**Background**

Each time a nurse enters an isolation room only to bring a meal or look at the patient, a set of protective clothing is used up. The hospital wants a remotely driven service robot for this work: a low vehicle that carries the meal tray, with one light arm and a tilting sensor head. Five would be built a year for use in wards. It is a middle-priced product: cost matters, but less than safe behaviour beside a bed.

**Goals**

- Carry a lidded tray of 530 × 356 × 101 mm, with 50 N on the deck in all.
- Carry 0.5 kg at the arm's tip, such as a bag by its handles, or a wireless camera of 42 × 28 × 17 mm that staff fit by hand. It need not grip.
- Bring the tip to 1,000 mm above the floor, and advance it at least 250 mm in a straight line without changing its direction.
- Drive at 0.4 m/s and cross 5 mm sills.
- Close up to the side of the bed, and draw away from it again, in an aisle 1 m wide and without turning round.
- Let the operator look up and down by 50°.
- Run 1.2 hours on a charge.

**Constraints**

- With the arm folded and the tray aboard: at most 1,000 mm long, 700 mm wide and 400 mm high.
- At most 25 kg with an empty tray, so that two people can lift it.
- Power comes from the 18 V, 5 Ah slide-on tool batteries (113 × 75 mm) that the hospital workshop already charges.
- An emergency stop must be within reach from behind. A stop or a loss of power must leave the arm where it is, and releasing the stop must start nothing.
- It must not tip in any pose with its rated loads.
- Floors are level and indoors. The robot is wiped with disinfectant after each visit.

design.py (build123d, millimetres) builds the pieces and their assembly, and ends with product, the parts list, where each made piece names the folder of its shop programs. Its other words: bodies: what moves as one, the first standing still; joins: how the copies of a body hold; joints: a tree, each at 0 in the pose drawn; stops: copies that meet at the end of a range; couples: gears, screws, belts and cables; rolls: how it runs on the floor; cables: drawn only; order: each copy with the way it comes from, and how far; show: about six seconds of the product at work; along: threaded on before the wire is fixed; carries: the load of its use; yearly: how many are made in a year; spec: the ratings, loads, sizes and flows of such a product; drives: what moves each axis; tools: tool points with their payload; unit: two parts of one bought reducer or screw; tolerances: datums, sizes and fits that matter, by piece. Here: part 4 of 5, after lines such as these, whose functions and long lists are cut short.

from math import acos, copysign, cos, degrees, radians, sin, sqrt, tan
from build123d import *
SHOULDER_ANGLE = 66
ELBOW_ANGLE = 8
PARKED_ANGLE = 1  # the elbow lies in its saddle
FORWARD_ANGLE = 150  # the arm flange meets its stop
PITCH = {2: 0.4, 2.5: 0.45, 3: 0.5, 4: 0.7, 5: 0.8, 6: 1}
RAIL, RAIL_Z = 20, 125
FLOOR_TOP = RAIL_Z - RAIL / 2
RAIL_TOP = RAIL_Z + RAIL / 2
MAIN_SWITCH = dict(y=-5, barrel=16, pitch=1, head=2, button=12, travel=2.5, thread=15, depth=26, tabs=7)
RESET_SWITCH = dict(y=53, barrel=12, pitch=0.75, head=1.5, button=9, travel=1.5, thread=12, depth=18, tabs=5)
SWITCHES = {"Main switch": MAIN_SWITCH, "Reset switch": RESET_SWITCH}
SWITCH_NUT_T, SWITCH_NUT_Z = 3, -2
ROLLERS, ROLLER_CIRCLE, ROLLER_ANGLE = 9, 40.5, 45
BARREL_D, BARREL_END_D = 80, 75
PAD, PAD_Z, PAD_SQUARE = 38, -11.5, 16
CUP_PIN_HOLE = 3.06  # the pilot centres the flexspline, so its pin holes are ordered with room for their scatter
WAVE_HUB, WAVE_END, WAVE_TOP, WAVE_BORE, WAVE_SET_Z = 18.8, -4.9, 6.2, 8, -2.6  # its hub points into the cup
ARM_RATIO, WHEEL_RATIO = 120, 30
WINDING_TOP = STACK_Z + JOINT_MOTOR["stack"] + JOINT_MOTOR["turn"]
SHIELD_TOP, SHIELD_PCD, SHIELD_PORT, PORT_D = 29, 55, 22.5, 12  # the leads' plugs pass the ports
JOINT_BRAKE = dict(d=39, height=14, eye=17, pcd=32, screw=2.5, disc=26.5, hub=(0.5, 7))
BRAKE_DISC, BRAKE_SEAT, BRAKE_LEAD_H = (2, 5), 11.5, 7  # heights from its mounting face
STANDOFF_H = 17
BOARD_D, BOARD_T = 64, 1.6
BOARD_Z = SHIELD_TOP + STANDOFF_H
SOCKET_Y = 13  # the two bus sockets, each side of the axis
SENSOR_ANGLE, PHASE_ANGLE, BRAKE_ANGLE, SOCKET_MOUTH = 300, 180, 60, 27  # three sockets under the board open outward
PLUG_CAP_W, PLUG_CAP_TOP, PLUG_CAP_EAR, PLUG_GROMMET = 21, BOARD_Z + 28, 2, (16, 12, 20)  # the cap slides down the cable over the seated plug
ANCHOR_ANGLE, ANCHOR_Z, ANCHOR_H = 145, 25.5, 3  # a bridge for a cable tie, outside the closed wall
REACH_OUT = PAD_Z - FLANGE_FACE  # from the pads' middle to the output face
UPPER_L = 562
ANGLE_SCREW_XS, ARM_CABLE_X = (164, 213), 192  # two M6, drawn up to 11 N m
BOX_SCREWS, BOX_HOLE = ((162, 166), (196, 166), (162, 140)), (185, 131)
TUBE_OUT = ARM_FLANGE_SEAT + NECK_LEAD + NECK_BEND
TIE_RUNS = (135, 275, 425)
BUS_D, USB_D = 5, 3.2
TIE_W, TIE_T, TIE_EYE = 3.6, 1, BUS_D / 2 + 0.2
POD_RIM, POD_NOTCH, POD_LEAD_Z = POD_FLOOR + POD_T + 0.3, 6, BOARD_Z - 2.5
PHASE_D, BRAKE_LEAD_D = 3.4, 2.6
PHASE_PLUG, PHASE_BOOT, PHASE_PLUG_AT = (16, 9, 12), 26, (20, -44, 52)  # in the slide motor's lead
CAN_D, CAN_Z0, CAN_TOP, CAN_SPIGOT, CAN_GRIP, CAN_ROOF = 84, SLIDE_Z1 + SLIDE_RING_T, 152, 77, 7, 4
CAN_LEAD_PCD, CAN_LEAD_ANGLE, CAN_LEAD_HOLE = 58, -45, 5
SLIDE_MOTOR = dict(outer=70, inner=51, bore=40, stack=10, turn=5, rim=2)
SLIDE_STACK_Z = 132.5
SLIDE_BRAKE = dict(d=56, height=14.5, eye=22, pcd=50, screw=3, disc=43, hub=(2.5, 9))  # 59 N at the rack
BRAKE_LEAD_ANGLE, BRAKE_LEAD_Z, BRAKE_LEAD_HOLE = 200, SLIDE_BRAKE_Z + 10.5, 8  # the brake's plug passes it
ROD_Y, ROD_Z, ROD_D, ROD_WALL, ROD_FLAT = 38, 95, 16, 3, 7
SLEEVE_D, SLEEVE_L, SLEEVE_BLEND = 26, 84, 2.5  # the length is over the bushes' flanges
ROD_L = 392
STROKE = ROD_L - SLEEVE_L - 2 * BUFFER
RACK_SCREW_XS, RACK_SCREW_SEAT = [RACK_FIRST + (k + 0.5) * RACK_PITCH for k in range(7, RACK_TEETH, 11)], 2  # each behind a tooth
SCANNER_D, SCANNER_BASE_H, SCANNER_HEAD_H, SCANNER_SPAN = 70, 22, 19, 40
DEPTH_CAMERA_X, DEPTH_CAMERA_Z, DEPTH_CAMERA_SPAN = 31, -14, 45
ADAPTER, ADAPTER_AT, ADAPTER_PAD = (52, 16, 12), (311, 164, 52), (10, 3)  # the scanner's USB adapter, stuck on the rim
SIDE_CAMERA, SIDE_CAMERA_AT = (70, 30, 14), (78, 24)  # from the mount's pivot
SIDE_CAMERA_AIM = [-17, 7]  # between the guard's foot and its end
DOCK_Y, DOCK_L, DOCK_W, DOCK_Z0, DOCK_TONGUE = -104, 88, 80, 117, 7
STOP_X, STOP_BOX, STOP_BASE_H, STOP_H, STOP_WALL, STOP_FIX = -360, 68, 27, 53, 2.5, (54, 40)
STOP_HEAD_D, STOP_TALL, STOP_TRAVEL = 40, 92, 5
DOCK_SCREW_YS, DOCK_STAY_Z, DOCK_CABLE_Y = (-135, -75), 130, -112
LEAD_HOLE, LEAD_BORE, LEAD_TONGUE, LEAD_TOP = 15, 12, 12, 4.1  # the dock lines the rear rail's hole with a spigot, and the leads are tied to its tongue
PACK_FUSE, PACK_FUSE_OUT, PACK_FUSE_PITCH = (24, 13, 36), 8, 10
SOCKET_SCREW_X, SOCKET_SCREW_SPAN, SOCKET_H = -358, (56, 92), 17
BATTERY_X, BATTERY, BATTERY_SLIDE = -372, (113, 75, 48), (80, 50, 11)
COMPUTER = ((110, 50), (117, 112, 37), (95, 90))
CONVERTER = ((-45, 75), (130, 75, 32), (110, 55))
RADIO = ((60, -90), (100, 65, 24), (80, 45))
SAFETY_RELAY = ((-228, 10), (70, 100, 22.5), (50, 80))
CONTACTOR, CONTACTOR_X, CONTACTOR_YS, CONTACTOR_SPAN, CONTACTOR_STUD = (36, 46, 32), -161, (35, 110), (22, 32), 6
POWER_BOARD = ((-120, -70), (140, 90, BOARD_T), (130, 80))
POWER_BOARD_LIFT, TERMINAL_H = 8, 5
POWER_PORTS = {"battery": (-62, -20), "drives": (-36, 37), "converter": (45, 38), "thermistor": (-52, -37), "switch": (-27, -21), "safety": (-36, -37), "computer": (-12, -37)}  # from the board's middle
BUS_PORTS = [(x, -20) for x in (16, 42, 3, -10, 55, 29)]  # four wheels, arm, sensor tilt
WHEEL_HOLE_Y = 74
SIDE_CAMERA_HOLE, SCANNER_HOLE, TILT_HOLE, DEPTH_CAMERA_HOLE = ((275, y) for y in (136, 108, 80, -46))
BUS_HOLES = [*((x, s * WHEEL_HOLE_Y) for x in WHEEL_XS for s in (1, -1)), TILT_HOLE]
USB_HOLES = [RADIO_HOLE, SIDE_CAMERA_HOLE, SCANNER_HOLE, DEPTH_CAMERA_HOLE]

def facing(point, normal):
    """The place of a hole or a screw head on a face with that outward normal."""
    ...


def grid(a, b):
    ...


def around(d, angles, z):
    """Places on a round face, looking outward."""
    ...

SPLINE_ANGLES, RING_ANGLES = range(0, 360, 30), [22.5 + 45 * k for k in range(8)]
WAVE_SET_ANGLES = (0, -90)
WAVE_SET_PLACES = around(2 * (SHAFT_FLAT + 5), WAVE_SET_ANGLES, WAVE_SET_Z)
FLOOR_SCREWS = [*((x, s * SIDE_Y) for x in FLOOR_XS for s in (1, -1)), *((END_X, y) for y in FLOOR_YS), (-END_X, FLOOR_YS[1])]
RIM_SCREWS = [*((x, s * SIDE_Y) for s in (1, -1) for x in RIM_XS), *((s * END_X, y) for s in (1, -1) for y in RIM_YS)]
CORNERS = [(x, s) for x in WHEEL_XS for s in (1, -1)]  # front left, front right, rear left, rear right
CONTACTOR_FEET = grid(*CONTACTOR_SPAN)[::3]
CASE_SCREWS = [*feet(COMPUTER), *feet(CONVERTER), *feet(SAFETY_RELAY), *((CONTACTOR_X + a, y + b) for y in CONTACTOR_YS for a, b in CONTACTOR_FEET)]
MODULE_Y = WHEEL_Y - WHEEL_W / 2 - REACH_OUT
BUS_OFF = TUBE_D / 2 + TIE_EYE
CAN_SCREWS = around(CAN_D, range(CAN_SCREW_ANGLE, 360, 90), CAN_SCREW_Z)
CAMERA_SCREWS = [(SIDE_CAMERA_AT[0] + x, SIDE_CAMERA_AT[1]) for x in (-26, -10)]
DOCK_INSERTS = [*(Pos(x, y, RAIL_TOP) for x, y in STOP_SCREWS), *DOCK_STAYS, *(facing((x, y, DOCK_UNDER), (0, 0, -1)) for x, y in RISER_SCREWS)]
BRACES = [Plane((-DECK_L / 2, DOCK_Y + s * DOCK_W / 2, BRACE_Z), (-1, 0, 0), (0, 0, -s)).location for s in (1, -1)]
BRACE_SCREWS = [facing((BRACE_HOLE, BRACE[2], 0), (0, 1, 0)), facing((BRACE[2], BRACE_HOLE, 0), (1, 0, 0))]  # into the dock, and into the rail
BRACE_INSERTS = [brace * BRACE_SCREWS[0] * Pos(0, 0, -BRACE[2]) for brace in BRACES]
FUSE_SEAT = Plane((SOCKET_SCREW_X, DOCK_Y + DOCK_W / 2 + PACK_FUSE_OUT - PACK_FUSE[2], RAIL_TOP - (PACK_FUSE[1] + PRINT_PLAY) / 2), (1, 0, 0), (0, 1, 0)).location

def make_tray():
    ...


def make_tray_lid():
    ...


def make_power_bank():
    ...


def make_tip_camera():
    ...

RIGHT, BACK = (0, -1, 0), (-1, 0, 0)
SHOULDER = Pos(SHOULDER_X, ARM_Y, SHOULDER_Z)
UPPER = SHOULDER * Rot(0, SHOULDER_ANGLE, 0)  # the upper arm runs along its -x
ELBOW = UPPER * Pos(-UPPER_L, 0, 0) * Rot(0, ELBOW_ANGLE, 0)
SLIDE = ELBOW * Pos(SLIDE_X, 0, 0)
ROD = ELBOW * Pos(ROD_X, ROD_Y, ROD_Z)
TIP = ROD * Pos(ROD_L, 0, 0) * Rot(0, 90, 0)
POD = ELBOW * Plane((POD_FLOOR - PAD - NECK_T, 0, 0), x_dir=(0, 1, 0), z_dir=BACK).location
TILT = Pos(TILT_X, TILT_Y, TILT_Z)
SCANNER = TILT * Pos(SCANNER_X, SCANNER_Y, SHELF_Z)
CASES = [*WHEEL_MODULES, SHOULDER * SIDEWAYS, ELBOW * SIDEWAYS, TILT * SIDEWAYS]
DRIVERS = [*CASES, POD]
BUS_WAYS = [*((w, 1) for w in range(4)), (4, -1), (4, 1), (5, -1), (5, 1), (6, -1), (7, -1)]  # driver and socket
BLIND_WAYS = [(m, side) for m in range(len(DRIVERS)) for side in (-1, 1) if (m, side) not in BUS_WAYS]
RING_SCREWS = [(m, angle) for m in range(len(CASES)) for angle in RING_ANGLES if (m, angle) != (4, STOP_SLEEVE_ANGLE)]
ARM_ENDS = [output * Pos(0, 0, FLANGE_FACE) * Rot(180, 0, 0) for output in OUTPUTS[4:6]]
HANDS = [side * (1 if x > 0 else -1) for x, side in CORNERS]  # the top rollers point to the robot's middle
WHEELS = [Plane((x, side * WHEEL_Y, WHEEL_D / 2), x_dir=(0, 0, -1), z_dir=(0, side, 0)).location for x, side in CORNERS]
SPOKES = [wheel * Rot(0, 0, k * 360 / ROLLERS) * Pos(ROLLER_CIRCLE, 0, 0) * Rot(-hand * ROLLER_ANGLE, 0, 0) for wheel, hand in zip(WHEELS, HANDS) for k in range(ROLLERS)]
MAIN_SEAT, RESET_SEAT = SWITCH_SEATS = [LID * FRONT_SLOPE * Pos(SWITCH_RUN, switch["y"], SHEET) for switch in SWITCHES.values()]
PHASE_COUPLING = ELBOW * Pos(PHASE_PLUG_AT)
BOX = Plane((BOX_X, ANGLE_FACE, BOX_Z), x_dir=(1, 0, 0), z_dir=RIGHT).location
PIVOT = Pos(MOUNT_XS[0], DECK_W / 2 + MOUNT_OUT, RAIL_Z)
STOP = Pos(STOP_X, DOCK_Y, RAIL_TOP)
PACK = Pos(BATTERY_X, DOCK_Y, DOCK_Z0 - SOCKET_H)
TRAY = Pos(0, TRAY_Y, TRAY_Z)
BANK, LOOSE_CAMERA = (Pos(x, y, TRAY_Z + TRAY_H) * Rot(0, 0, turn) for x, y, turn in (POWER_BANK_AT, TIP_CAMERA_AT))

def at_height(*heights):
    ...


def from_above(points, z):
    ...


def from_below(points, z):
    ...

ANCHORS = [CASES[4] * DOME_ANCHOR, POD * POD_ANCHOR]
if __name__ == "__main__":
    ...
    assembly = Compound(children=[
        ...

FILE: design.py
        TRAY * make_tray(),  # Tray-1
        TRAY * make_tray_lid(),  # Tray lid-1
        BANK * make_power_bank(),  # Power bank-1
        LOOSE_CAMERA * make_tip_camera(),  # Tip camera-1
    ])


# Copies by name
def one(*pieces):
    return [f"{piece}-1" for piece in pieces]


def some(piece, count, first=0):
    return [f"{piece}-{first + k + 1}" for k in range(count)]


def own(piece, unit, count=1):
    """The copies of a piece that belong to one of several like units."""
    return some(piece, count, unit * count)


def gear(part, unit):
    return f"Wheel {part}-{unit + 1}" if unit < 4 else f"Joint {part}-{unit - 3}"


def dome_of(m):
    return (some("Dome", 7) + one("Pod cover"))[m]


def stub_of(m):
    return one("Port stub", "Elbow stub", "Pad cover")[m - 4]


def grommets_of(m):
    return [f"{piece}-{k + 1}" for piece, ways in (("Cap grommet", BUS_WAYS), ("Blind grommet", BLIND_WAYS)) for k, (driver, _) in enumerate(ways) if driver == m]


def driver_of(m):
    """A driver board, with all that covers it."""
    sets = {"Driver board": 1, "Dome screw": 3, "Post insert": 2, "Cap gasket": 1, "Plug cap": 1, "Plug cap screw": 2}
    return [c for piece, count in sets.items() for c in own(piece, m, count)] + [dome_of(m)] + grommets_of(m)


def ring_screws(m):
    return [f"Ring screw-{k + 1}" for k, (module, _) in enumerate(RING_SCREWS) if module == m]


def braked(piece, m, count=1):
    """Of the modules, shoulder and elbow have a brake."""
    return own(piece, m - 4, count) if m in (4, 5) else []


def case_of(m):
    singles = ("Barrel", "Output bearing outer ring", "Front ring", "Output seal", "Bulkhead", "Input seal", "Front bearing outer ring", "Rear bearing outer ring",
               "Motor stator", "Motor windings", "Motor Hall sensors", "Stator housing", "End shield", "Dome sealant")
    sets = {"Spline screw": len(SPLINE_ANGLES), "Housing screw": 4, "Shield standoff": 3}
    return ([c for piece, count in {**dict.fromkeys(singles, 1), **sets}.items() for c in own(piece, m, count)] + ring_screws(m)
            + [gear("circular spline", m)] + driver_of(m) + braked("Brake body", m) + braked("Brake screw", m, 3))


def output_of(m):
    singles = ("Output bearing inner ring", "Output hub", "Output flange", "Clamp ring", "Nose seal", "Encoder rod", "Magnet cup", "Encoder magnet")
    return [c for piece in singles for c in own(piece, m)] + own("Output screw", m, 6) + own("Output dowel", m, 2) + [gear("flexspline", m)]


def rotor_of(m):
    singles = ("Motor shaft", "Motor rotor", "Shaft circlip", "Front bearing inner ring", "Rear bearing inner ring")
    return [c for piece in singles for c in own(piece, m)] + own("Set screw", m, 2) + [gear("wave generator", m)] + braked("Brake disc", m)


def plates_of(w):
    return own("Right hand plate" if HANDS[w] > 0 else "Left hand plate", HANDS[:w].count(HANDS[w]), 2)


def point(place, *xyz):
    return [round(v, 3) for v in (place * Pos(*xyz)).position]


def way(place, *xyz):
    return [round(v, 6) for v in (place * Pos(*xyz)).position - place.position]


# Order of assembly
def put(copies, place, direction, travel):
    return {"put": [copies] if isinstance(copies, str) else copies, "from": way(place, *direction), "travel": travel}


def group(name, *steps):
    return {"group": name, "steps": list(steps)}


def begin(copy):
    return {"put": [copy]}


WORLD, PX, NX, PY, NY, PZ, NZ = Pos(), (1, 0, 0), (-1, 0, 0), (0, 1, 0), (0, -1, 0), (0, 0, 1), (0, 0, -1)
AXES = ["front left wheel", "front right wheel", "rear left wheel", "rear right wheel", "shoulder", "elbow", "sensor tilt"]
SEAM_SEALS = some("Left seam seal", 2) + some("Right seam seal", 2)


def cover_group(m):
    return group(f"cover {m + 1}", begin(dome_of(m)), put(own("Post insert", m, 2), DRIVERS[m], PZ, 10), put(own("Cap gasket", m), DRIVERS[m], PZ, 10))


def cap_steps(m):
    """The bus cables are led through the cap and plugged in; then the cap is slid down and screwed on."""
    at = DRIVERS[m]
    return [group(f"plug cap {m + 1}", begin(f"Plug cap-{m + 1}"), put(grommets_of(m), at, PZ, 10)), put(f"@plug cap {m + 1}", at, PZ, 20), put(own("Plug cap screw", m, 2), at, PZ, 20)]


def module_steps(m):
    at, name = CASES[m], AXES[m]
    front, rear = (lambda copies, travel=40: put(copies, at, NZ, travel)), (lambda copies, travel=70: put(copies, at, PZ, travel))
    bearing = lambda which: own(f"{which} bearing inner ring", m) + own(f"{which} bearing outer ring", m)
    return [
        group(f"{name} bulkhead", begin(own("Bulkhead", m)[0]), rear(own("Input seal", m), 15)),
        group(f"{name} rotor", begin(own("Motor shaft", m)[0]), front(own("Motor rotor", m)), front(bearing("Front")), rear(bearing("Rear"), 20), front(f"@{name} bulkhead"),
              front(gear("wave generator", m)), front(own("Shaft circlip", m), 20), *(put(screw, at * place, PZ, 30) for screw, place in zip(own("Set screw", m, 2), WAVE_SET_PLACES))),
        group(f"{name} hub", begin(own("Output hub", m)[0]), rear(own("Output dowel", m, 2), 30)),
        group(f"{name} clamp ring", begin(own("Clamp ring", m)[0]), rear(own("Nose seal", m), 10)), cover_group(m),
        group(f"{name} module", begin(own("Barrel", m)[0]), front(bearing("Output")), rear(f"@{name} hub"), front(own("Output flange", m)), front(own("Front ring", m)), front(ring_screws(m)),
              front(own("Output seal", m)), *(front(copy) for copy in one("Stop sleeve", "Sleeve screw") if m == 4),
              rear(gear("flexspline", m)), rear(f"@{name} clamp ring"), front(own("Output screw", m, 6)),
              rear(gear("circular spline", m)), rear(f"@{name} rotor"), rear(own("Spline screw", m, len(SPLINE_ANGLES))), rear(own("Stator housing", m)), rear(own("Housing screw", m, 4)),
              rear(own("Motor stator", m) + own("Motor windings", m) + own("Motor Hall sensors", m)), rear(own("End shield", m)), rear(own("Shield standoff", m, 3)),
              *(rear(copies) for copies in (braked("Brake body", m) + braked("Brake disc", m), braked("Brake screw", m, 3)) if copies),
              rear(own("Encoder rod", m), 90), rear(own("Magnet cup", m)), rear(own("Encoder magnet", m)), rear(own("Driver board", m)), rear(f"@cover {m + 1}"), rear(own("Dome screw", m, 3)),
              {"put": own("Dome sealant", m), "in_place": "poured"},
              *([put(own("Wheel bracket", m), at, PX, 30), put(own("Bracket screw", m, 4), at, PX, 40)]
                if m < 4 else [put(stub_of(m), at, NX, 30), put(own("Stub screw", m - 4, 2), at, NX, 40)])),
    ]


def wheel_steps(w):
    outer, inner = plates_of(w)
    rollers = range(w * ROLLERS, (w + 1) * ROLLERS)
    return [  # each tyre is moulded on its core, not pushed over it
        *(group(f"roller {r + 1}", begin(f"Roller core-{r + 1}"), put(own("Tyre", r), SPOKES[r], PZ, 50), put(own("Axle sleeve", r), SPOKES[r], PZ, 50)) for r in rollers),
        group(AXES[w], begin(own("Wheel hub", w)[0]), *(put(copy, WHEELS[w], side, 30) for copies in (own("Hub pin", w, 2), (outer, inner)) for copy, side in zip(copies, (PZ, NZ))),
              *(step for r in rollers for step in (put(f"@roller {r + 1}", SPOKES[r], PX, 30), put(own("Thrust washer", r, 2), SPOKES[r], PX, 30),
                                                   put(own("Roller axle", r), SPOKES[r], PZ, 65), put(own("Axle nut", r), SPOKES[r], NZ, 8)))),
        put(f"@{AXES[w]}", WHEELS[w], PZ, 60), put(own("Wheel screw", w, 6), WHEELS[w], PZ, 70),
    ]


ORDER = [  # the cables in the deck are laid and plugged before the lid goes on
    begin("Floor-1"), put(some("Clinch nut", 2), WORLD, PZ, 10),
    put(some("Grommet", len(BUS_HOLES)) + some("Sensor lead grommet", len(USB_HOLES)), WORLD, PZ, 10),
    *(put(rail, WORLD, PZ, 30) for rail in one("Left rail", "Right rail", "Front rail", "Rear rail")),
    put(some("Floor screw", len(FLOOR_SCREWS)), WORLD, NZ, 15), put("Corner screw-1", WORLD, PY, 40),
    put("Saddle-1", WORLD, NY, 30), *(put([f"{piece}-3", f"{piece}-6"], WORLD, NY, 70) for piece in ("Spacer", "Washer")), put(["Long corner screw-3", "Saddle screw-1"], WORLD, NY, 100),
    put(one("Computer", "Converter", "Safety relay") + some("Contactor", 2) + some("Board standoff", 4), WORLD, PZ, 50), put(some("Case screw", len(CASE_SCREWS)) + some("Board screw", 4), WORLD, NZ, 15),
    put("Power board-1", WORLD, PZ, 30), put(some("Board screw", 4, 4), WORLD, PZ, 20), put("Fuse cover-1", WORLD, NZ, 30), put(some("Cover screw", 2), WORLD, NZ, 30),
    put("Radio-1", WORLD, NZ, 30), put(some("Case screw", 4, len(CASE_SCREWS)), WORLD, PZ, 20),
    group("dock", begin("Dock-1"), put(some("Dock insert", 2), WORLD, PZ, 15), put(some("Dock insert", 2, 2), WORLD, PX, 45), put(some("Dock insert", 2, 4), WORLD, NZ, 15), put(some("Riser screw", 2), WORLD, PZ, 50),
          *(put(insert, place, PZ, 20) for insert, place in zip(some("Brace insert", 2), BRACE_INSERTS)), put("Pack fuse holder-1", WORLD, PY, 45), put("Battery socket-1", WORLD, NZ, 30), put(some("Socket screw", 4), WORLD, PZ, 30),
          put("Emergency stop base-1", WORLD, PZ, 30), put(some("Stop screw", 2), WORLD, PZ, 40), put(one("Emergency stop lid", "Emergency stop head"), WORLD, PZ, 30)),
    put("@dock", WORLD, NX, 40), put(some("Dock screw", 2), WORLD, NZ, 25), put(some("Dock stay screw", 2), WORLD, PX, 30), {"put": one("Lead tie"), "in_place": "tied"},
    *(step for k, brace in enumerate(BRACES) for step in (put(own("Corner brace", k), WORLD, PZ, 30), *(put(screw, brace * place, PZ, 15) for screw, place in zip(own("Brace screw", k, 2), BRACE_SCREWS)))),
    *(step for m in range(len(CASES)) for step in module_steps(m)),
    *(put(f"@{name} module", WORLD, NZ, 40) for name in AXES[:4]),
    put(some("Inner hanger screw", 8) + some("Outer hanger screw", 8), WORLD, PZ, 45),
    *(step for w in range(4) for step in cap_steps(w) + wheel_steps(w)),
    put("Handle-1", WORLD, PY, 30), put(some("Handle screw", 2), WORLD, PY, 25), put("Handle-2", WORLD, NY, 30), put(some("Handle screw", 2, 2), WORLD, NY, 25),
    put(some("Camera mount", 2), WORLD, PY, 30), put(some("Mount screw", 4), WORLD, PY, 20),
    group("side camera", begin("Camera arm-1"), put("Side camera-1", WORLD, PZ, 20), put(some("Camera screw", 2), WORLD, NZ, 20)),
    {"put": ["@side camera"], "path": [[0, 12, 0], [-12, 12, 0], [0, 0, 60]]}, put("Pivot screw-1", WORLD, PZ, 35), put("Pivot nut-1", WORLD, NZ, 10),
    put(some("Guard", 2), WORLD, PX, 60), *(put(some(piece, 2) + some(piece, 2, 3), WORLD, PX, 15) for piece in ("Spacer", "Washer")),
    put(some("Guard screw", 2) + some("Long corner screw", 2), WORLD, PX, 45),
    group("front unit", begin("Tilt bracket-1"), put("@sensor tilt module", WORLD, PX, 30), put(own("Pad screw", 2, 4), WORLD, NX, 25),
          put("Sensor cradle-1", WORLD, NY, 30), put(some("Cradle screw", 4), WORLD, NY, 110),
          put(one("Scanner base", "Scanner head"), WORLD, PZ, 40), put(some("Sensor screw", 4), WORLD, NZ, 25),
          put("Depth camera-1", WORLD, PX, 30), put(some("Sensor screw", 2, 4), WORLD, NX, 100)),
    put("@front unit", WORLD, PZ, 110), put(some("Tilt screw", 2), WORLD, PX, 25), *cap_steps(6),
    group("lid", begin("Lid-1"), put(some("Tray pad", 4), WORLD, PZ, 10), {"put": SEAM_SEALS, "in_place": "poured"},
          *(step for name, seat in zip(SWITCHES, SWITCH_SEATS) for step in (put(one(name, f"{name} button"), seat, PZ, 40), put(one(f"{name} nut"), seat, NZ, 40)))),
    put("@lid", WORLD, PZ, 120), put(some("Rim screw", len(RIM_SCREWS)) + one("Earth screw"), WORLD, PZ, 15), put("Scanner adapter-1", WORLD, PZ, 90),
    group("shoulder", begin("Shoulder angle-1"), put("@shoulder module", WORLD, PX, 30), put(own("Pad screw", 0, 4), WORLD, NX, 25)),
    put("@shoulder", WORLD, NY, 60), put(some("Angle screw", 2), WORLD, NY, 30),
    group("junction box", begin("Junction box-1"), put("Box insert-1", WORLD, PZ, 15), put("Accessory screw-1", WORLD, PZ, 15), put(some("Grommet", 1, len(BUS_HOLES)), BOX, PZ, 10)),
    put("@junction box", WORLD, NY, 50), put(some("Box screw", len(BOX_SCREWS)), WORLD, NY, 55), *cap_steps(4),
    *(group(f"gooseneck {k + 1}", begin(f"Arm flange-{k + 1}"), put(own("Gooseneck", k), end, PZ, 20), put(own("Collar", k), end, PX, 25)) for k, end in enumerate(ARM_ENDS)),
    group("upper arm", begin("Upper tube-1"), *(step for k, end in enumerate(ARM_ENDS) for step in (
        put(f"@gooseneck {k + 1}", end, NX, 50), put(own("Collar screw", k), end, PY, 50), put(own("Collar nut", k), end, NY, 15)))),
    put("@upper arm", WORLD, NY, 30), put(own("Arm screw", 0, 5), WORLD, NY, 60),
    group("slide motor", begin("Slide shaft-1"), put(one("Upper bearing inner ring", "Upper bearing outer ring"), SLIDE, NZ, 55), put("Motor plate-1", SLIDE, NZ, 70),
          put("Slide motor rotor-1", SLIDE, PZ, 30), put("Encoder magnet-8", SLIDE, PZ, 10), put("Pinion-1", SLIDE, NZ, 45), put("Pinion set screw-1", SLIDE, PY, 50)),
    group("motor can", begin("Motor can-1"), put(one("Slide motor stator", "Slide motor windings"), SLIDE, NZ, 40), put("Slide encoder-1", SLIDE, PZ, 15), put(some("Encoder screw", 4), SLIDE, PZ, 20),
          {"put": one("Can sealant"), "in_place": "poured"}),
    group("tip", begin("Fork tip-1"), put(some("Prong", 2), TIP, PZ, 15), put("Camera hook-1", TIP, PZ, 40), put(some("Hook screw", 2), TIP, PZ, 40)),
    group("forearm", begin("Forearm rod-1"), put("Rack-1", ROD, NY, 15), put(some("Rack screw", len(RACK_SCREW_XS)), ROD, PY, 25), put("Buffer-1", ROD, NX, 15), put("Rod cap-1", ROD, NX, 30), put("Cross pin-1", ROD, PZ, 20)),
    cover_group(7),
    group("elbow", begin("Neck-1"), put("Slide base-1", SLIDE, PZ, 20), put(some("Neck screw", 4), SLIDE, PZ, 20), put(one("Lower bearing inner ring", "Lower bearing outer ring"), SLIDE, PZ, 15),
          put(one("Slide brake body", "Slide brake disc"), SLIDE, PZ, 20), put(some("Slide brake screw", 3), SLIDE, PZ, 25),
          put("Slide housing-1", SLIDE, PZ, 20), {"put": one("Lead sealant"), "in_place": "poured"}, put("Guide bush-1", SLIDE, NX, 20), put("Guide bush-2", SLIDE, PX, 20),
          put("@forearm", ROD, NX, ROD_L + 30), put("Buffer-2", ROD, PX, 15), put("@tip", ROD, PX, 30), put("Cross pin-2", ROD, PZ, 30),
          put("@slide motor", SLIDE, PZ, 60), put(some("Slide screw", 4), SLIDE, NZ, 55), put("@motor can", SLIDE, PZ, 45),
          *(put(screw, SLIDE * place, PZ, 20) for screw, place in zip(some("Can screw", 4), CAN_SCREWS)),
          put("@elbow module", ELBOW, PX, 90), put(own("Pad screw", 1, 4), ELBOW, NX, 25), put("Pod base-1", POD, PZ, 20), put(some("Pod screw", 2), POD, PZ, 35),
          put(some("Pod insert", 3), POD, PZ, 10), put("Driver board-8", POD, PZ, 15), put("@cover 8", POD, PZ, 30), put(own("Dome screw", 7, 3), POD, PZ, 20), {"put": one("Pod sealant"), "in_place": "poured"}),
    put("@elbow", WORLD, PY, 60), put(own("Arm screw", 1, 5), WORLD, NY, 60), *cap_steps(5), *cap_steps(7), put(one("Phase plug", "Phase plug boot"), ELBOW, PX, 60),
    *({"put": [tie], "in_place": "tied"} for tie in some("Cable tie", len(TIE_RUNS)) + some("Anchor tie", 2)),
    put(one("Battery", "Battery button"), WORLD, NX, 120),
    put("Tray-1", WORLD, PZ, 20), put("Tray lid-1", WORLD, PZ, 20), put(one("Power bank", "Tip camera"), WORLD, PZ, 20),
]


# Pieces
def made(material, finish, *names):
    return {name: {"folder": name.lower().replace(" ", "_"), "material": material, "finish": finish} for name in names}


def standard(code, *names, finish="blackened steel"):
    return {name: {"bought": code, "finish": finish} for name in names}


def unit(description, **parts):
    """A bought unit; each part is (material, finish, grams) or has its threads as well."""
    return {name.replace("_", " "): {"bought": description, "material": material, "finish": finish, "grams": grams, **({"threads": threads[0]} if threads else {})}
            for name, (material, finish, grams, *threads) in parts.items()}


def female(d, depth, places):
    return [{"male": False, "d": d, "pitch": PITCH[d], "from": point(place, 0, 0, 0), "to": point(place, 0, 0, -depth)} for place in places]


def reducer(use, ratio, torque):
    set_screws = female(3, (WAVE_HUB - WAVE_BORE) / 2, around(WAVE_HUB, WAVE_SET_ANGLES, WAVE_SET_Z))
    return unit(f"strain wave reducer, cup component set 17, {ratio} to 1, {torque} N m, with Oldham hub and two pin holes {CUP_PIN_HOLE}", **{
        f"{use}_circular_spline": ("cast iron", "grey steel", 75), f"{use}_flexspline": ("alloy steel", "bright steel", 30), f"{use}_wave_generator": ("bearing steel", "bright steel", 45, set_screws)})


def push_button(name, action, amps, grams):
    switch, (body, button, nut) = SWITCHES[name], grams
    thread = lambda male, z, length: [{"male": male, "d": switch["barrel"], "pitch": switch["pitch"], "from": [0, 0, z], "to": [0, 0, z - length]}]
    return unit(f"panel push button {switch['barrel']} mm, {action}, flush, {amps} A", **{
        name: ("stainless steel 304", "stainless steel", body, thread(True, 0, switch["thread"])), f"{name} button": ("stainless steel 304", "blackened steel", button),
        f"{name} nut": ("nickel brass", "nickel", nut, thread(False, SWITCH_NUT_Z, SWITCH_NUT_T))})


def case_threads(box):
    return female(4, 8, from_below(grid(*box[2]), 0))


BLACK, GOLD, BLACK_PRINT = "#1c1c1e anodised aluminium", "#d9c98f anodised aluminium", "#202022 plastic"
PIECES = {
    **made("aluminium 5052-H32", "aluminium", "Floor", "Lid", "Right hand plate", "Left hand plate"),
    **made("aluminium 6061-T6", "aluminium", "Left rail", "Right rail", "Front rail", "Rear rail", "Wheel hub", "Bulkhead", "End shield", "Magnet cup"),
    **made("aluminium 6061-T6", BLACK, "Barrel", "Wheel bracket", "Shoulder angle", "Upper tube", "Neck", "Slide housing", "Motor can", "Forearm rod", "Fork tip", "Rod cap", "Tilt bracket"),
    **made("aluminium 6061-T6", GOLD, "Front ring", "Stator housing", "Slide base", "Motor plate"),
    **made("aluminium 7075-T6", BLACK, "Output flange"),
    **made("aluminium 7075-T6", "aluminium", "Output hub", "Slide shaft", "Pinion"),
    **made("steel C45", "steel", "Clamp ring", "Motor shaft"),
    **made("phosphor bronze", "bronze", "Guide bush"),
    **made("stainless steel 304", "black paint", "Arm flange", "Gooseneck"),
    **made("stainless steel 304", "stainless steel", "Axle sleeve", "Prong"),
    **made("brass C360", "brass", "Encoder rod", "Roller core"),
    **made("TPU", "#2a2a2c rubber", "Tyre"),
    **made("foam", "black rubber", "Cap gasket"),
    **made("acetal (POM)", "#e0d3a0 plastic", "Rack"),
    **made("FR4", "green", "Driver board", "Power board"),
    **made("PA12", BLACK_PRINT, "Dome", "Plug cap", "Fuse cover", "Port stub", "Elbow stub", "Pad cover", "Junction box", "Collar", "Pod base", "Pod cover", "Camera hook", "Sensor cradle", "Guard", "Saddle", "Camera arm", "Dock"),
    **made("PA12", "#e4e4e0 plastic", "Camera mount"),
    **standard("ISO4762 M2x6", "Rack screw"),
    **standard("ISO4762 M2.5x16", "Brake screw"),
    **standard("ISO4762 M3x5", "Board screw"),
    **standard("ISO4762 M3x8", "Ring screw", "Dome screw", "Sensor screw", "Cover screw"),
    **standard("ISO4762 M3x10", "Hook screw", finish="stainless steel"),
    **standard("ISO4762 M3x12", "Housing screw", "Camera screw"),
    **standard("ISO4762 M3x16", "Spline screw", "Sleeve screw", "Slide brake screw"),
    **standard("ISO4762 M3x30", "Output screw"),
    **standard("ISO4762 M3x50", "Slide screw"),
    **standard("ISO4762 M3x55", "Roller axle", finish="stainless steel"),
    **standard("ISO4762 M4x8", "Earth screw", finish="stainless steel"),
    **standard("ISO4762 M4x10", "Inner hanger screw"),
    **standard("ISO4762 M4x12", "Stub screw", "Cradle screw"),
    **standard("ISO4762 M4x12", "Arm screw", "Socket screw", finish="zinc steel"),
    **standard("ISO4762 M4x16", "Pad screw", "Dock screw"),
    **standard("ISO4762 M4x25", "Bracket screw", "Pivot screw", "Dock stay screw"),
    **standard("ISO4762 M4x40", "Collar screw"),
    **standard("ISO4762 M4x45", "Box screw", finish="stainless steel"),
    **standard("ISO4762 M4x55", "Wheel screw", finish="stainless steel"),
    **standard("ISO4762 M5x16", "Handle screw", finish="stainless steel"),
    **standard("ISO4762 M5x20", "Tilt screw", "Guard screw", "Saddle screw"),
    **standard("ISO4762 M5x30", "Corner screw"),
    **standard("ISO4762 M5x40", "Long corner screw"),
    **standard("ISO4762 M6x20", "Angle screw"),
    **standard("ISO7380 M3x6", "Plug cap screw", "Brace screw", finish="stainless steel"),
    **standard("ISO7380 M3x8", "Can screw"),
    **standard("ISO7380 M4x8", "Floor screw", "Rim screw", "Stop screw", "Case screw"),
    **standard("ISO7380 M4x8", "Accessory screw", finish="stainless steel"),
    **standard("ISO7380 M4x10", "Mount screw"),
    **standard("ISO7380 M4x30", "Riser screw", finish="stainless steel"),
    **standard("ISO10642 M2.5x10", "Encoder screw", finish="stainless steel"),
    **standard("ISO10642 M4x10", "Neck screw"),
    **standard("ISO10642 M4x12", "Pod screw"),
    **standard("ISO10642 M4x30", "Outer hanger screw"),
    **standard("ISO4026 M3x5", "Set screw"),
    **standard("ISO4026 M4x6", "Pinion set screw"),
    **standard("ISO7089 M3", "Thrust washer", finish="stainless steel"),
    **standard("CLINCH M3", "Clinch nut", finish="zinc steel"),
    **standard("ISO10511 M3", "Axle nut", finish="stainless steel"),
    **standard("ISO10511 M4", "Collar nut", "Pivot nut"),
    **standard("ISO2338 3x8", "Hub pin", finish="steel"),
    **standard("ISO2338 3x14", "Cross pin", finish="steel"),
    **standard("INSERT M3x4", "Pod insert", "Post insert", "Brace insert", finish="brass"),
    **standard("INSERT M4x6", "Dock insert", "Box insert", finish="brass"),
    **standard("BEARING 686", "Lower bearing inner ring", "Lower bearing outer ring", finish="steel"),
    **standard("BEARING 688", "Rear bearing inner ring", "Rear bearing outer ring", finish="steel"),
    **standard("BEARING 6800", "Front bearing inner ring", "Front bearing outer ring", finish="steel"),
    **standard("BEARING 6802", "Upper bearing inner ring", "Upper bearing outer ring", finish="steel"),
    **standard("ORING 15x3", "Buffer", finish="black rubber"),
    **push_button("Main switch", "latching", 3, (13.7, 2.3, 2.4)),
    **push_button("Reset switch", "momentary", 2, (5, 0.8, 1.1)),
    **unit("hardened dowel pin 3 m6 x 22, steel, ISO 8734", Output_dowel=("hardened steel", "ground steel", 1.2)),
    **unit("rotary shaft seal 45 x 52 x 4, single lip, nbr", Output_seal=("rubber NBR", "black rubber", 3.5)),
    **unit("rotary shaft seal 10 x 17 x 3, single lip, nbr", Input_seal=("rubber NBR", "black rubber", 0.9)),
    **unit("rotary shaft seal 6 x 12 x 2, single lip, nbr", Nose_seal=("rubber NBR", "black rubber", 0.4)),
    **unit("disc magnet 6 x 2.5, diametric", Encoder_magnet=("neodymium", "nickel", 0.5)),
    **unit("slim spring-applied brake 0.32 N m, 48 V 5 W, bore 8 with a flat, 39 x 14", Brake_body=("mild steel", "zinc steel", 76), Brake_disc=("steel hub with a friction disc", "grey steel", 7)),
    **unit("slim spring-applied brake 1.32 N m, 48 V 8 W, bore 8 with a flat, 56 x 14.5", Slide_brake_body=("mild steel", "zinc steel", 148), Slide_brake_disc=("steel hub with a friction disc", "grey steel", 12)),
    **unit("self-adhesive anti-slip rubber pad 100 x 50 x 1", Tray_pad=("rubber", "black rubber", 6)),
    **unit("black polyurethane sealant, in a left-hand seam", Left_seam_seal=("polyurethane rubber", "black rubber", 0.6)),
    **unit("black polyurethane sealant, in a right-hand seam", Right_seam_seal=("polyurethane rubber", "black rubber", 0.6)),
    **unit("black polyurethane sealant, as a ring", Dome_sealant=("polyurethane rubber", "black rubber", 0.1)),
    **unit("black polyurethane sealant, as a ring round three leads", Pod_sealant=("polyurethane rubber", "black rubber", 0.3)),
    **unit("black polyurethane sealant, round a lead", Lead_sealant=("polyurethane rubber", "black rubber", 0.1)),
    **unit("black polyurethane sealant, round the slide motor's phase leads", Can_sealant=("polyurethane rubber", "black rubber", 0.05)),
    **unit("brass hexagon spacer M3, 17 long, with a 6 mm stud and a thread 6 deep", Shield_standoff=(
        "brass", "brass", 3.7, [*female(3, 6, at_height(STANDOFF_H)), {"male": True, "d": 3, "pitch": 0.5, "from": [0, 0, 0], "to": [0, 0, -6]}])),
    **unit("hexagon standoff M3 x 8, 5.5 across flats, brass", Board_standoff=("brass", "brass", 1.3, female(3, POWER_BOARD_LIFT, at_height(POWER_BOARD_LIFT)))),
    **unit("aluminium round spacer M5 x 10, plain, outside 10", Spacer=("aluminium", "aluminium", 1.5)),
    **unit("steel round spacer M3 x 8, plain, outside 6", Stop_sleeve=("mild steel", "blackened steel", 1.3)),
    **unit("large or penny washer ISO7093 M5, 15 x 1, zinc steel", Washer=("mild steel", "zinc steel", 1.2)),
    **unit("push-in rubber membrane grommet for a 20 mm hole, 20 x 15, 1.5 mm panel, pierced 5", Grommet=("rubber", "black rubber", 1.8)),
    **unit("push-in rubber membrane grommet for a 20 mm hole, 20 x 15, 1.5 mm panel, pierced 3", Sensor_lead_grommet=("rubber", "black rubber", 1.8)),
    **unit("push-in rubber membrane grommet for a 16 mm hole, 16 x 12, 1.5 mm panel, pierced 5", Cap_grommet=("rubber", "black rubber", 1)),
    **unit("push-in rubber membrane grommet for a 16 mm hole, 16 x 12, 1.5 mm panel, closed", Blind_grommet=("rubber", "black rubber", 1)),
    **unit("corner brace 35 x 35 x 10 x 1.5, zinc steel", Corner_brace=("mild steel", "zinc steel", 7.7)),
    **unit("sealed in-line fuse holder with a 40 A blade fuse, 32 V, 4 mm2 leads", Pack_fuse_holder=("PVC", BLACK_PRINT, 16)),
    **unit("in-line plug and socket, 3 poles 5 mm, 12 A, with a shrunk boot", Phase_plug=("PA6", "#3f9a62 plastic", 3), Phase_plug_boot=("PVC", "#303034 plastic", 2)),
    "Shaft circlip": {"bought": "shaft circlip DIN 471 8 x 0.8, groove 7.6 x 0.9", "material": "spring steel", "finish": "blackened steel", "grams": 0.24, "flexible": True},
    **unit("cable tie 150 x 3.6", Cable_tie=("PA6", BLACK_PRINT, 0.6)),
    **unit("cable tie 100 x 3.6", Anchor_tie=("PA6", BLACK_PRINT, 0.3)),
    **unit("cable tie 140 x 3.6", Lead_tie=("PA6", BLACK_PRINT, 0.4)),
    **unit("crossed roller bearing 30 x 55 x 10, split outer ring, 8.36 kN", Output_bearing_outer_ring=("bearing steel", "ground steel", 70.7), Output_bearing_inner_ring=("bearing steel", "ground steel", 49.3)),
    **reducer("Wheel", WHEEL_RATIO, 8.8),
    **reducer("Joint", ARM_RATIO, 24),
    **unit("frameless brushless motor kit, stator 50 x 8, rotor bore 26, 48 V, 0.25 N m at 3.4 A, with a Hall sensor segment", Motor_stator=("laminated silicon steel", "steel", 39.6), Motor_windings=("copper, potted", "copper", 43),
           Motor_rotor=("steel ring with neodymium magnets", "nickel", 32.5), Motor_Hall_sensors=("glass-epoxy board", "green", 1.9)),
    **unit("frameless brushless motor kit, stator 70 x 10, rotor bore 40, low speed winding, 48 V, 0.75 N m at 1.8 A", Slide_motor_stator=("laminated silicon steel", "steel", 89.2), Slide_motor_windings=("copper, potted", "copper", 102.9),
           Slide_motor_rotor=("steel ring with neodymium magnets", "nickel", 71.6)),
    **unit("on-axis magnetic encoder module, 14 bit absolute, multi-turn without a battery, SPI, 3.3 V", Slide_encoder=("ABS", "#38383a plastic", 12)),
    **unit("360 degree laser scanner, USB 5 V 2.5 W, with its motor and encoder", Scanner_base=("ABS", "#1c1c26 plastic", 130, female(3, 6, from_below(grid(SCANNER_SPAN, SCANNER_SPAN), 0))),
           Scanner_head=("PC", "#2c2c30 plastic", 60)),
    **unit("serial to USB adapter 5 V, 52 x 16 x 12, with an adhesive pad", Scanner_adapter=("ABS", BLACK_PRINT, 10)),
    **unit("stereo depth camera 90 x 25 x 25, USB 5 V 3 W", Depth_camera=("aluminium", "#55565a paint", 72, female(3, 4, [facing((0, s * DEPTH_CAMERA_SPAN / 2, -6), BACK) for s in (1, -1)]))),
    **unit("colour camera 70 x 30 x 14, USB 5 V 1 W", Side_camera=("ABS", BLACK_PRINT, 40, female(3, 6, from_below([(x - SIDE_CAMERA_AT[0], 0) for x, _ in CAMERA_SCREWS], 0)))),
    **unit("bridge handle, 256 mm between holes, PA6-GF30", Handle=("PA6-GF30", "#28282a plastic", 95)),

    **unit("emergency stop button in a 68 mm box with a rear cable entry, 40 mm mushroom head, twist release, 2 NC contacts 10 A", Emergency_stop_base=("ABS", "#c8c8c4 plastic", 71), Emergency_stop_lid=("ABS", "#e6d21e plastic", 54), Emergency_stop_head=("PA6", "#d8382e plastic", 14)),
    **unit("lithium-ion tool battery 18 V 5 Ah, 90 Wh, with protection, thermistor and its latching slide-on socket", Battery=("ABS", "#18181a plastic", 630), Battery_button=("ABS", "#dcdcd8 plastic", 4),
           Battery_socket=("PA6-GF30", "#1f4a58 plastic", 70, female(4, 7, from_above(grid(*SOCKET_SCREW_SPAN), 0)))),
    **unit("small computer with CAN and I2C ports, 12 to 24 V, 15 W", Computer=("aluminium", "dark grey paint", 480, case_threads(COMPUTER))),
    **unit("step-up DC converter 18 V to 48 V, 350 W, with soft start, current limit and brake chopper", Converter=("aluminium", "aluminium", 450, case_threads(CONVERTER))),
    **unit("two-channel safety relay with monitored reset and contactor feedback, 12 to 24 V 2 W", Safety_relay=("PA6", "yellow plastic", 150, case_threads(SAFETY_RELAY))),
    **unit("DC contactor 50 A with a mirror contact, suppressed coil 12 to 24 V 1.5 W", Contactor=("PA6-GF30", BLACK_PRINT, 100, female(4, 8, from_below(CONTACTOR_FEET, 0)))),
    **unit("Wi-Fi radio, USB 5 V 3 W", Radio=("ABS", BLACK_PRINT, 90, case_threads(RADIO))),
    **{name: {**piece, "prop": True} for name, piece in {  # they lie loose on the robot, out of the arm's plane; staff unplug the tip camera and clip it in the hook
        **unit("insulated meal tray 530 x 356", Tray=("PP", "#d2c592 plastic", 900)),
        **unit("insulated meal tray lid 530 x 356", Tray_lid=("PP", "#d6bd8a plastic", 850)),
        **unit("USB power bank 5 V 10 Ah with its lead", Power_bank=("ABS", "white plastic", 220)),
        **unit("rechargeable wireless colour camera, USB 5 V 1 W", Tip_camera=("ABS", "#303032 plastic", 25))}.items()},
}

# What moves as one
CARRIERS = ["base"] * 5 + ["elbow", "base", "elbow"]  # the body that each driver board belongs to
BODIES = {
    "base": one("Floor"),
    **{AXES[w]: output_of(w) + plates_of(w) + own("Wheel hub", w) + own("Wheel screw", w, 6) + own("Hub pin", w, 2) + own("Thrust washer", w, 2 * ROLLERS)
       + [c for piece in ("Roller axle", "Axle sleeve", "Axle nut") for c in own(piece, w, ROLLERS)] for w in range(4)},
    "upper arm": output_of(4) + output_of(5) + one("Upper tube") + some("Arm screw", 10) + some("Cable tie", len(TIE_RUNS))
    + [c for piece in ("Arm flange", "Gooseneck", "Collar", "Collar screw", "Collar nut") for c in some(piece, 2)],
    "elbow": case_of(5) + driver_of(7) + own("Stub screw", 1, 2) + own("Pad screw", 1, 4) + own("Anchor tie", 1) + some("Pod screw", 2) + some("Pod insert", 3)
    + one("Neck", "Pod base", "Slide base", "Slide housing", "Motor plate", "Motor can", "Slide motor stator", "Slide motor windings", "Lower bearing outer ring", "Upper bearing outer ring", "Slide encoder")
    + one("Elbow stub", "Slide brake body", "Pod sealant", "Lead sealant", "Can sealant", "Phase plug", "Phase plug boot")
    + [c for piece in ("Neck screw", "Slide screw", "Can screw", "Encoder screw") for c in some(piece, 4)] + some("Guide bush", 2) + some("Slide brake screw", 3),
    "pinion": one("Slide shaft", "Slide motor rotor", "Lower bearing inner ring", "Upper bearing inner ring", "Pinion", "Pinion set screw", "Slide brake disc") + ["Encoder magnet-8"],
    "forearm": one("Forearm rod", "Rack", "Fork tip", "Camera hook", "Rod cap") + some("Buffer", 2) + some("Rack screw", len(RACK_SCREW_XS)) + some("Cross pin", 2) + some("Prong", 2) + some("Hook screw", 2),
    "sensor head": output_of(6) + one("Sensor cradle", "Scanner base", "Depth camera") + some("Cradle screw", 4) + some("Sensor screw", 6),
    "scanner head": one("Scanner head"),
    "stop button": one("Emergency stop head"),
    **{name.lower(): one(f"{name} button") for name in SWITCHES},
    "side camera": one("Camera arm", "Side camera") + some("Camera screw", 2),
    "battery": one("Battery", "Battery button"),
    **{f"{name} rotor": rotor_of(m) for m, name in enumerate(AXES)},
    **{f"roller {r + 1}": own("Roller core", r) + own("Tyre", r) for r in range(len(SPOKES))},
}


def hinge(name, on, moves, place, axis, span=None):
    return {"name": name, "type": "hinge", "on": on, "moves": moves, "at": point(place, 0, 0, 0), "axis": list(axis), **({"range": span} if span else {})}


JOINTS = [  # the shoulder runs from its saddle to its stop; elbow and tilt are kept in their ranges by the drivers
    *(hinge(AXES[w], "base", AXES[w], WHEELS[w], PY) for w in range(4)),
    hinge("shoulder", "base", "upper arm", SHOULDER, PY, [PARKED_ANGLE - SHOULDER_ANGLE, FORWARD_ANGLE - SHOULDER_ANGLE]),
    hinge("elbow", "upper arm", "elbow", ELBOW, PY, [-150 - ELBOW_ANGLE, 150 - ELBOW_ANGLE]),
    {"name": "reach", "type": "slide", "on": "elbow", "moves": "forearm", "at": point(ROD, SLEEVE_L / 2, 0, 0), "axis": way(ROD, *PX), "range": [-STROKE, 0]},
    hinge("pinion", "elbow", "pinion", SLIDE * Pos(0, 0, ROD_Z), way(SLIDE, *PZ)),
    hinge("sensor tilt", "base", "sensor head", TILT, PY, [-60, 60]),
    hinge("scan", "sensor head", "scanner head", SCANNER, PZ),
    {"name": "stop", "type": "slide", "on": "base", "moves": "stop button", "at": point(STOP, 0, 0, STOP_TALL), "axis": list(NZ), "range": [0, STOP_TRAVEL],
     "holds_by": one("Emergency stop head", "Emergency stop lid")},  # it latches when pressed, and is twisted to let go
    *({"name": name.lower(), "type": "slide", "on": "base", "moves": name.lower(), "at": point(seat, 0, 0, switch["head"]), "axis": way(seat, *NZ), "range": [0, switch["travel"]],
       "holds_by": one(f"{name} button", name)} for (name, switch), seat in zip(SWITCHES.items(), SWITCH_SEATS)),  # their springs and the latch are inside
    {**hinge("camera aim", "base", "side camera", PIVOT, PZ, SIDE_CAMERA_AIM), "holds_by": one("Camera arm", "Camera mount")},
    {"name": "battery", "type": "slide", "on": "base", "moves": "battery", "at": point(PACK, 0, 0, 0), "axis": list(NX), "range": [0, BATTERY_SLIDE[0] + 10], "comes_out": True, "holds_by": one("Battery", "Battery socket")},
    *(hinge(f"{name} rotor", CARRIERS[m], f"{name} rotor", CASES[m], PY) for m, name in enumerate(AXES)),
    *(hinge(f"roller {r + 1}", AXES[r // ROLLERS], f"roller {r + 1}", spoke, way(spoke, *PZ)) for r, spoke in enumerate(SPOKES)),
]
RATIOS = [-WHEEL_RATIO] * 4 + [-ARM_RATIO, ARM_RATIO, -ARM_RATIO]  # at the elbow the case turns and the output stands
RATINGS = [(3, 7, 504)] * 4 + [(21, 28, 90), (8, 20, 180), (8, 20, 180)]  # N m lasting and peak, as the drivers limit them; degrees a second


def module_joins(m):
    pairs = {
        "glue": (("Motor stator", "Stator housing"), ("Motor rotor", "Motor shaft"), ("Encoder rod", "Output hub"), ("Magnet cup", "Encoder rod"), ("Encoder magnet", "Magnet cup"),
                 ("Output hub", "Output bearing inner ring"), ("Front bearing outer ring", "Bulkhead"), ("Rear bearing outer ring", "End shield")),
        "press": (("Front bearing inner ring", "Motor shaft"), ("Rear bearing inner ring", "Motor shaft"), ("Output seal", "Front ring"), ("Input seal", "Bulkhead"), ("Nose seal", "Clamp ring")),
    }
    return [*([*own(a, m), *own(b, m), how] for how in pairs for a, b in pairs[how]), *([dowel, *own("Output hub", m), "press"] for dowel in own("Output dowel", m, 2))]


JOINS = [  # glue is retaining compound in the drives, and epoxy in the arm's tubes
    *(join for m in range(len(CASES)) for join in module_joins(m)),
    *([f"Tyre-{r + 1}", f"Roller core-{r + 1}", "overmould"] for r in range(len(SPOKES))),
    *(join for k in (1, 2) for join in ([f"Gooseneck-{k}", f"Arm flange-{k}", "weld"], ["Upper tube-1", f"Gooseneck-{k}", "glue"], [f"Cross pin-{k}", "Forearm rod-1", "press"])),  # the weld is a TIG fillet
    *([tie, "Upper tube-1", "tie"] for tie in some("Cable tie", len(TIE_RUNS))),
    ["Anchor tie-1", dome_of(4), "tie"], ["Anchor tie-2", "Pod cover-1", "tie"], [*one("Lead tie", "Dock"), "tie"],
    *([insert, "Pod base-1", "press"] for insert in some("Pod insert", 3)),  # knurled inserts are melted in, here and in the other prints
    *([insert, "Dock-1", "press"] for insert in some("Dock insert", len(DOCK_INSERTS)) + some("Brace insert", 2)), [*one("Box insert", "Junction box"), "press"],
    *([insert, dome_of(m), "press"] for m in range(len(DRIVERS)) for insert in own("Post insert", m, 2)),
    *([*own("Cap gasket", m), dome_of(m), "glue"] for m in range(len(DRIVERS))), [*one("Scanner adapter", "Lid"), "glue"],  # by their adhesive backs
    [*one("Pod sealant", "Pod cover"), "glue"], [*one("Lead sealant", "Slide housing"), "glue"], [*one("Can sealant", "Motor can"), "glue"], [*one("Pack fuse holder", "Dock"), "glue"],  # the holder is bedded in sealant
    *([prong, "Fork tip-1", "press"] for prong in some("Prong", 2)), [*one("Fork tip", "Forearm rod"), "glue"],
    *([buffer, "Forearm rod-1", "press"] for buffer in some("Buffer", 2)),  # they are stretched over the rod
    *([bush, "Slide housing-1", "glue"] for bush in some("Guide bush", 2)), [*one("Pinion", "Slide shaft"), "glue"],
    *([pin, *own("Wheel hub", w), "press"] for w in range(4) for pin in own("Hub pin", w, 2)),
    *([*own("Dome sealant", m), dome_of(m), "glue"] for m in range(len(CASES))), *([copy, "Lid-1", "glue"] for copy in SEAM_SEALS + some("Tray pad", 4)),
    *([nut, "Floor-1", "press"] for nut in some("Clinch nut", 2)),
    [*one("Slide motor stator", "Motor can"), "glue"], [*one("Slide motor rotor", "Slide shaft"), "glue"], ["Encoder magnet-8", "Slide shaft-1", "glue"],
    [*one("Lower bearing outer ring", "Slide base"), "glue"], [*one("Upper bearing outer ring", "Motor plate"), "glue"],
    [*one("Upper bearing inner ring", "Slide shaft"), "press"],
    *(["Tray-1", pad, "rests"] for pad in some("Tray pad", 4)), [*one("Tray lid", "Tray"), "rests"], [*one("Power bank", "Tray lid"), "rests"], [*one("Tip camera", "Tray lid"), "rests"],
]


# Cables
def via(body, frame, *corners):
    return [(body, Vector(point(frame, *corner))) for corner in corners]


def cable(d, *runs, finish="black rubber"):
    """A cable that rounds the corners of its runs."""
    corners = [corner for run in runs for corner in run]
    legs = [b[1] - a[1] for a, b in zip(corners, corners[1:])]
    shares = [leg.length / (1 if k in (0, len(legs) - 1) else 2) for k, leg in enumerate(legs)]
    stops = [(*corners[0], legs[0])]
    for k, (body, at) in enumerate(corners[1:-1]):
        cut = min(shares[k], shares[k + 1], 12 * d)
        stops += [(body, at - legs[k].normalized() * cut, legs[k]), (body, at + legs[k + 1].normalized() * cut, legs[k + 1])]
    stops.append((*corners[-1], legs[-1]))
    stops = [stop for before, stop in zip([None] + stops, stops) if not before or (stop[1] - before[1]).length > 0.5]
    return {"d": d, "finish": finish, "through": [[body, [round(v, 2) for v in at], [round(v, 4) for v in heading.normalized()]] for body, at, heading in stops]}


def base(*corners):
    return via("base", WORLD, *corners)


def plug(m, side, out):
    """From a driver board's bus socket, that far out of its cap."""
    return via(CARRIERS[m], DRIVERS[m], (0, side * SOCKET_Y, BOARD_Z + BOARD_T), (0, side * SOCKET_Y, PLUG_CAP_TOP + out))


def pod_lead(angle, out):
    """From a socket under the slide's driver board, through its notch to that radius."""
    return via("elbow", POD * Rot(0, 0, angle), (SOCKET_MOUTH, 0, POD_LEAD_Z), (out, 0, POD_LEAD_Z))


def switch_lead(seat, depth, tabs, **_):
    """From a switch's tabs; it lies loose on the floor, so that the lid can be lifted and its push-on terminals pulled."""
    return via("base", seat, (0, 0, 1 - depth - tabs), (0, 0, -50))


POWER_TOP = FLOOR_TOP + POWER_BOARD_LIFT + BOARD_T
POWER = Pos(*POWER_BOARD[0], POWER_TOP)
COMPUTER_REAR, COMPUTER_FRONT = (COMPUTER[0][0] + s * COMPUTER[1][0] / 2 for s in (-1, 1))
TUBE_Y = -REACH_OUT - TUBE_OUT
SHOULDER_CURL = ((-44, -42, 38), (-50, -42, 2), (-90, -44, 2), (-92, -50, 60), (-52, -58, 60), (-52, TUBE_Y, 27))  # a free turn of cable, which pays out as the arm parks
WIRE_D, FEED_D, CONTROL_D = 3.8, 2.8, 3.4
WIRE_Z, ADAPTER_LEAD_Z = POWER_TOP + TERMINAL_H, ADAPTER_PAD[1] + ADAPTER[2] / 2
STUD_YS = [y + s * (CONTACTOR[1] / 2 + CONTACTOR_STUD) for y in CONTACTOR_YS for s in (-1, 1)]
CONVERTER_RIGHT, CONVERTER_LEFT = (CONVERTER[0][1] + s * CONVERTER[1][1] / 2 for s in (-1, 1))
(RELAY_REAR, RELAY_FRONT), (RELAY_RIGHT, RELAY_LEFT) = ([SAFETY_RELAY[0][k] + s * SAFETY_RELAY[1][k] / 2 for s in (-1, 1)] for k in (0, 1))
POLES = ((-1, "red rubber"), (1, "black rubber"))


def socket(port, z):
    """From an upright socket of the power board, up to that height."""
    return via("base", POWER, (*port, 0), (*port, z - POWER_TOP))


def terminal(name, side, outward, pitch=9.5):
    """From one pole of a terminal block at the power board's edge."""
    (x, y), (a, b) = POWER_PORTS[name], outward
    return via("base", POWER, *((x + run * a - side * pitch / 2 * b, y + run * b + side * pitch / 2 * a, TERMINAL_H) for run in (3, 24)))


def motor_lead(m, d, angle, *start):
    """A flat lead that loops out under the driver board and into its socket, which a finger reaches with the dome off."""
    loop, z = SOCKET_MOUTH + 6.5, BOARD_Z - 1
    return cable(d, via(CARRIERS[m], CASES[m] * Rot(0, 0, angle), *start, (loop, 0, start[-1][2]), (loop, 0, z), (SOCKET_MOUTH, 0, z)))


def wheel_bus(w, z, *detour):
    x, side = CORNERS[w]
    return cable(BUS_D, socket(BUS_PORTS[w], z), base(*detour, (x - copysign(45, x), side * WHEEL_HOLE_Y, 140), (x, side * WHEEL_HOLE_Y, 140), (x, side * WHEEL_HOLE_Y, 90)),
                 plug(w, 1, MODULE_Y + PAD_Z - PLUG_CAP_TOP - WHEEL_HOLE_Y)[::-1])


def dock_wire(y, z, end):
    """Through the dock's spigot and tunnel, as far as that x."""
    return [(x, DOCK_CABLE_Y + y, RAIL_Z + z) for x in (-250, end)]


def fuse_lead(side, out):
    return via("base", FUSE_SEAT, *((side * PACK_FUSE_PITCH / 2, 0, z) for z in (-out, 0)))


# Rails, and what hangs on them:
#   18 V from the battery, 28 A peak with a flat pack: a 40 A fuse at the socket guards the two 4 mm2 wires to the power board's 30 A blade fuse; a third wire comes from the pack's thermistor.
#   18 V, 3 A fuse, behind the main switch: safety relay and computer. The computer's cable has its CAN pair, and I2C from the board's monitor of pack voltage,
#     pack temperature, 48 V and the safety relay's state. Its USB ports feed scanner, depth camera, side camera and radio at 5 V, 2 A in all.
#   18 V, 26 A peak, through two contactors in series: the converter. Each of the stop button's two contacts is a channel of the safety relay, which drops both
#     contactors, watches their mirror contacts, and closes them again only when the reset switch is pressed. A reset starts no motion.
#   48 V from the converter, limited to 7.3 A: six 8.5 A bus sockets; each bus cable has 48 V and ground in 0.75 mm2, and the CAN pair.
#   Each wheel and the sensor tilt have a bus cable and a 4 A fuse of their own (2.6 A peak); shoulder, elbow and slide are chained on one with 5 A
#     (under 5.5 A peak). A blade fuse bears 110% and opens at 135%; the converter's limit is 146% of the largest.
#   Each motor has its own driver board, with three phase leads of 0.5 mm2 (4.5 A peak) and a lead to its Hall sensors or SPI encoder; the output angle sensor is on the board.
#   The slide's encoder counts its turns without power, so every axis knows its place at once and none runs home.
#   Shoulder, elbow and slide each have a spring-applied brake on their driver's brake output, 48 V 0.1 A or 0.17 A. Under 38 V a driver lets go of it, so the stop button,
#     a fuse or a flat pack leaves the arm where it is. There are no fans. The power bank charges the tip camera.
#   Plugs and single cores are not drawn: each cable is one strand from socket to socket
CABLES = [
    cable(WIRE_D, base((SOCKET_SCREW_X - PACK_FUSE_PITCH / 2, DOCK_CABLE_Y, DOCK_Z0)), fuse_lead(-1, FUSE_SEAT.position.Y - DOCK_CABLE_Y), finish="red rubber"),
    cable(WIRE_D, terminal("battery", -1, (-1, 0)), base(*dock_wire(2.1, LEAD_TOP - WIRE_D / 2, -328)), fuse_lead(1, 18), finish="red rubber"),
    cable(WIRE_D, terminal("battery", 1, (-1, 0)), base(*dock_wire(-2.1, LEAD_TOP - WIRE_D / 2, -336), (-360, -127, 129), (-360, -127, DOCK_Z0))),
    cable(1.5, socket(POWER_PORTS["thermistor"], 143), base((-200, -116, 143), (-215, -116, 124), *dock_wire(-4, -1.3, -338), (-338, DOCK_CABLE_Y - 4, DOCK_Z0))),
    cable(WIRE_D, terminal("drives", 1, (0, 1))[:1], base((CONTACTOR_X, STUD_YS[0], WIRE_Z)), finish="red rubber"),
    cable(WIRE_D, base(*((CONTACTOR_X, y, WIRE_Z) for y in STUD_YS[1:3])), finish="red rubber"),
    cable(WIRE_D, base((CONTACTOR_X, STUD_YS[3], WIRE_Z), (CONTACTOR_X, 160, WIRE_Z), (-85, 160, WIRE_Z), (-85, CONVERTER_LEFT, WIRE_Z)), finish="red rubber"),
    cable(WIRE_D, terminal("drives", -1, (0, 1)), base((-98, 0, WIRE_Z), (-98, CONVERTER_RIGHT, WIRE_Z))),
    *(cable(FEED_D, terminal("converter", s, (0, 1), 5)[:1], base((POWER_BOARD[0][0] + POWER_PORTS["converter"][0] - s * 2.5, CONVERTER_RIGHT, WIRE_Z)), finish=colour) for s, colour in POLES),
    cable(CONTROL_D, base((-240, RELAY_RIGHT, RAIL_Z - 2.4), *((x, DOCK_CABLE_Y, RAIL_Z - 2.4) for x in (-240, -285, STOP_X + 32, STOP_X + 10)), (STOP_X + 10, DOCK_CABLE_Y, RAIL_TOP + STOP_H - 24))),
    cable(CONTROL_D, socket(POWER_PORTS["safety"], 152), base((-212, -107, 152), (-212, -66, 126), (-212, RELAY_RIGHT, 126))),
    cable(CONTROL_D, socket(POWER_PORTS["switch"], 146), base((-140, -50, 146), (-40, -42, 146), (20, -42, 120), (205, -42, 120), (205, MAIN_SWITCH["y"], 121)), switch_lead(MAIN_SEAT, **MAIN_SWITCH)[::-1]),
    cable(CONTROL_D, base((-235, RELAY_LEFT, 120), (-235, 150, 120), (185, 150, 120), (185, RESET_SWITCH["y"], 120)), switch_lead(RESET_SEAT, **RESET_SWITCH)[::-1]),
    cable(CONTROL_D, base((RELAY_FRONT, CONTACTOR_YS[0], 122), (CONTACTOR_X - CONTACTOR[0] / 2, CONTACTOR_YS[0], 122))),
    cable(CONTROL_D, base((-205, RELAY_LEFT, 122), (-205, CONTACTOR_YS[1], 122), (CONTACTOR_X - CONTACTOR[0] / 2, CONTACTOR_YS[1], 122))),
    cable(BUS_D, socket(POWER_PORTS["computer"], 150), base((-125, -148, 150), (-35, -148, 135), (-35, -50, 125), (-30, 20, 132), (COMPUTER_REAR, 20, 132))),
    wheel_bus(0, 169, (20, WHEEL_HOLE_Y, 169), (150, WHEEL_HOLE_Y, 169)), wheel_bus(1, 158), wheel_bus(2, 164, (-185, 0, 164), (-185, WHEEL_HOLE_Y, 156)), wheel_bus(3, 162, (-175, -WHEEL_HOLE_Y, 162)),
    cable(BUS_D, socket(BUS_PORTS[5], 164), base((40, -25, 164), (190, -25, 146), (235, 10, 140), (TILT_HOLE[0], 40, 140), (*TILT_HOLE, 140), (*TILT_HOLE, 84), (326, 90, 84), (350, 130, 100), (350, 140, 140), (340, 168, 140), (335, 196, 155)), plug(6, -1, 31)[::-1]),
    cable(BUS_D, socket(BUS_PORTS[4], 158), base((60, -130, 150), (150, -130, RAIL_Z), (ARM_CABLE_X, -140, RAIL_Z), (ARM_CABLE_X, -212, RAIL_Z), (BOX_HOLE[0], -232, BOX_HOLE[1]), (BOX_HOLE[0], -276, BOX_HOLE[1]),
                                                 (250, -276, 131), (300, -225, 141), (310, -188, 152), (312, -140, 166)), plug(4, -1, 22)[::-1]),
    cable(BUS_D, plug(4, 1, 22), via("base", ANCHORS[0], (ANCHOR_Z - PLUG_CAP_TOP - 22, 0, TIE_EYE), (40, 0, TIE_EYE), (80, 0, TIE_EYE)),
          via("upper arm", UPPER, *SHOULDER_CURL, (-100, TUBE_Y, 27), (-120, TUBE_Y, BUS_OFF), (-442, TUBE_Y, BUS_OFF), (-478, TUBE_Y, 31), (-UPPER_L + 10, TUBE_Y, 30)),
          via("elbow", ELBOW, (-42, -70, 10), (-58, -72, -85), (-80, -42, -85)), via("elbow", ANCHORS[1], (-36, 0, TIE_EYE), (104, 0, TIE_EYE)), via("elbow", ELBOW, (-34, 104, -16)), plug(5, -1, 19)[::-1]),
    cable(BUS_D, plug(5, 1, 19), via("elbow", ELBOW, (-34, 104, 15), (-104, 84, 20), (-104, 34, 15)), plug(7, -1, 21)[::-1]),
    *(motor_lead(m, d, angle, (SHIELD_PORT, 0, WINDING_TOP + lift), (SHIELD_PORT, 0, SHIELD_TOP + 5)) for m in range(len(CASES)) for d, angle, lift in ((1.5, PHASE_ANGLE, 0), (1, SENSOR_ANGLE, 1.2))),
    *(motor_lead(m, 1.3, BRAKE_ANGLE, (JOINT_BRAKE["d"] / 2, 0, SHIELD_TOP + BRAKE_LEAD_H)) for m in (4, 5)),
    cable(BRAKE_LEAD_D, pod_lead(BRAKE_ANGLE, 54), via("elbow", ELBOW, (-53, 50, -25), (-55, 46, 45), (-84, -12, 56)),
          via("elbow", SLIDE * Rot(0, 0, BRAKE_LEAD_ANGLE), *((r, 0, BRAKE_LEAD_Z) for r in (62, BARREL_D / 2, SLIDE_BRAKE["d"] / 2)))),
    cable(PHASE_D, pod_lead(PHASE_ANGLE, 50), via("elbow", ELBOW, (-53, -50, 24), (-45, -45, 58), (-4, -44, 58)), via("elbow", PHASE_COUPLING, (-24, 0, -24), (0, 0, -24), (0, 0, -PHASE_PLUG[2]))),
    cable(PHASE_D, via("elbow", PHASE_COUPLING, (0, 0, 0), (0, 0, 70)),
          via("elbow", SLIDE * Rot(0, 0, CAN_LEAD_ANGLE), (55, 0, CAN_TOP + 14), (CAN_LEAD_PCD / 2, 0, CAN_TOP + 14), (CAN_LEAD_PCD / 2, 0, SLIDE_STACK_Z + SLIDE_MOTOR["stack"] + SLIDE_MOTOR["turn"]))),
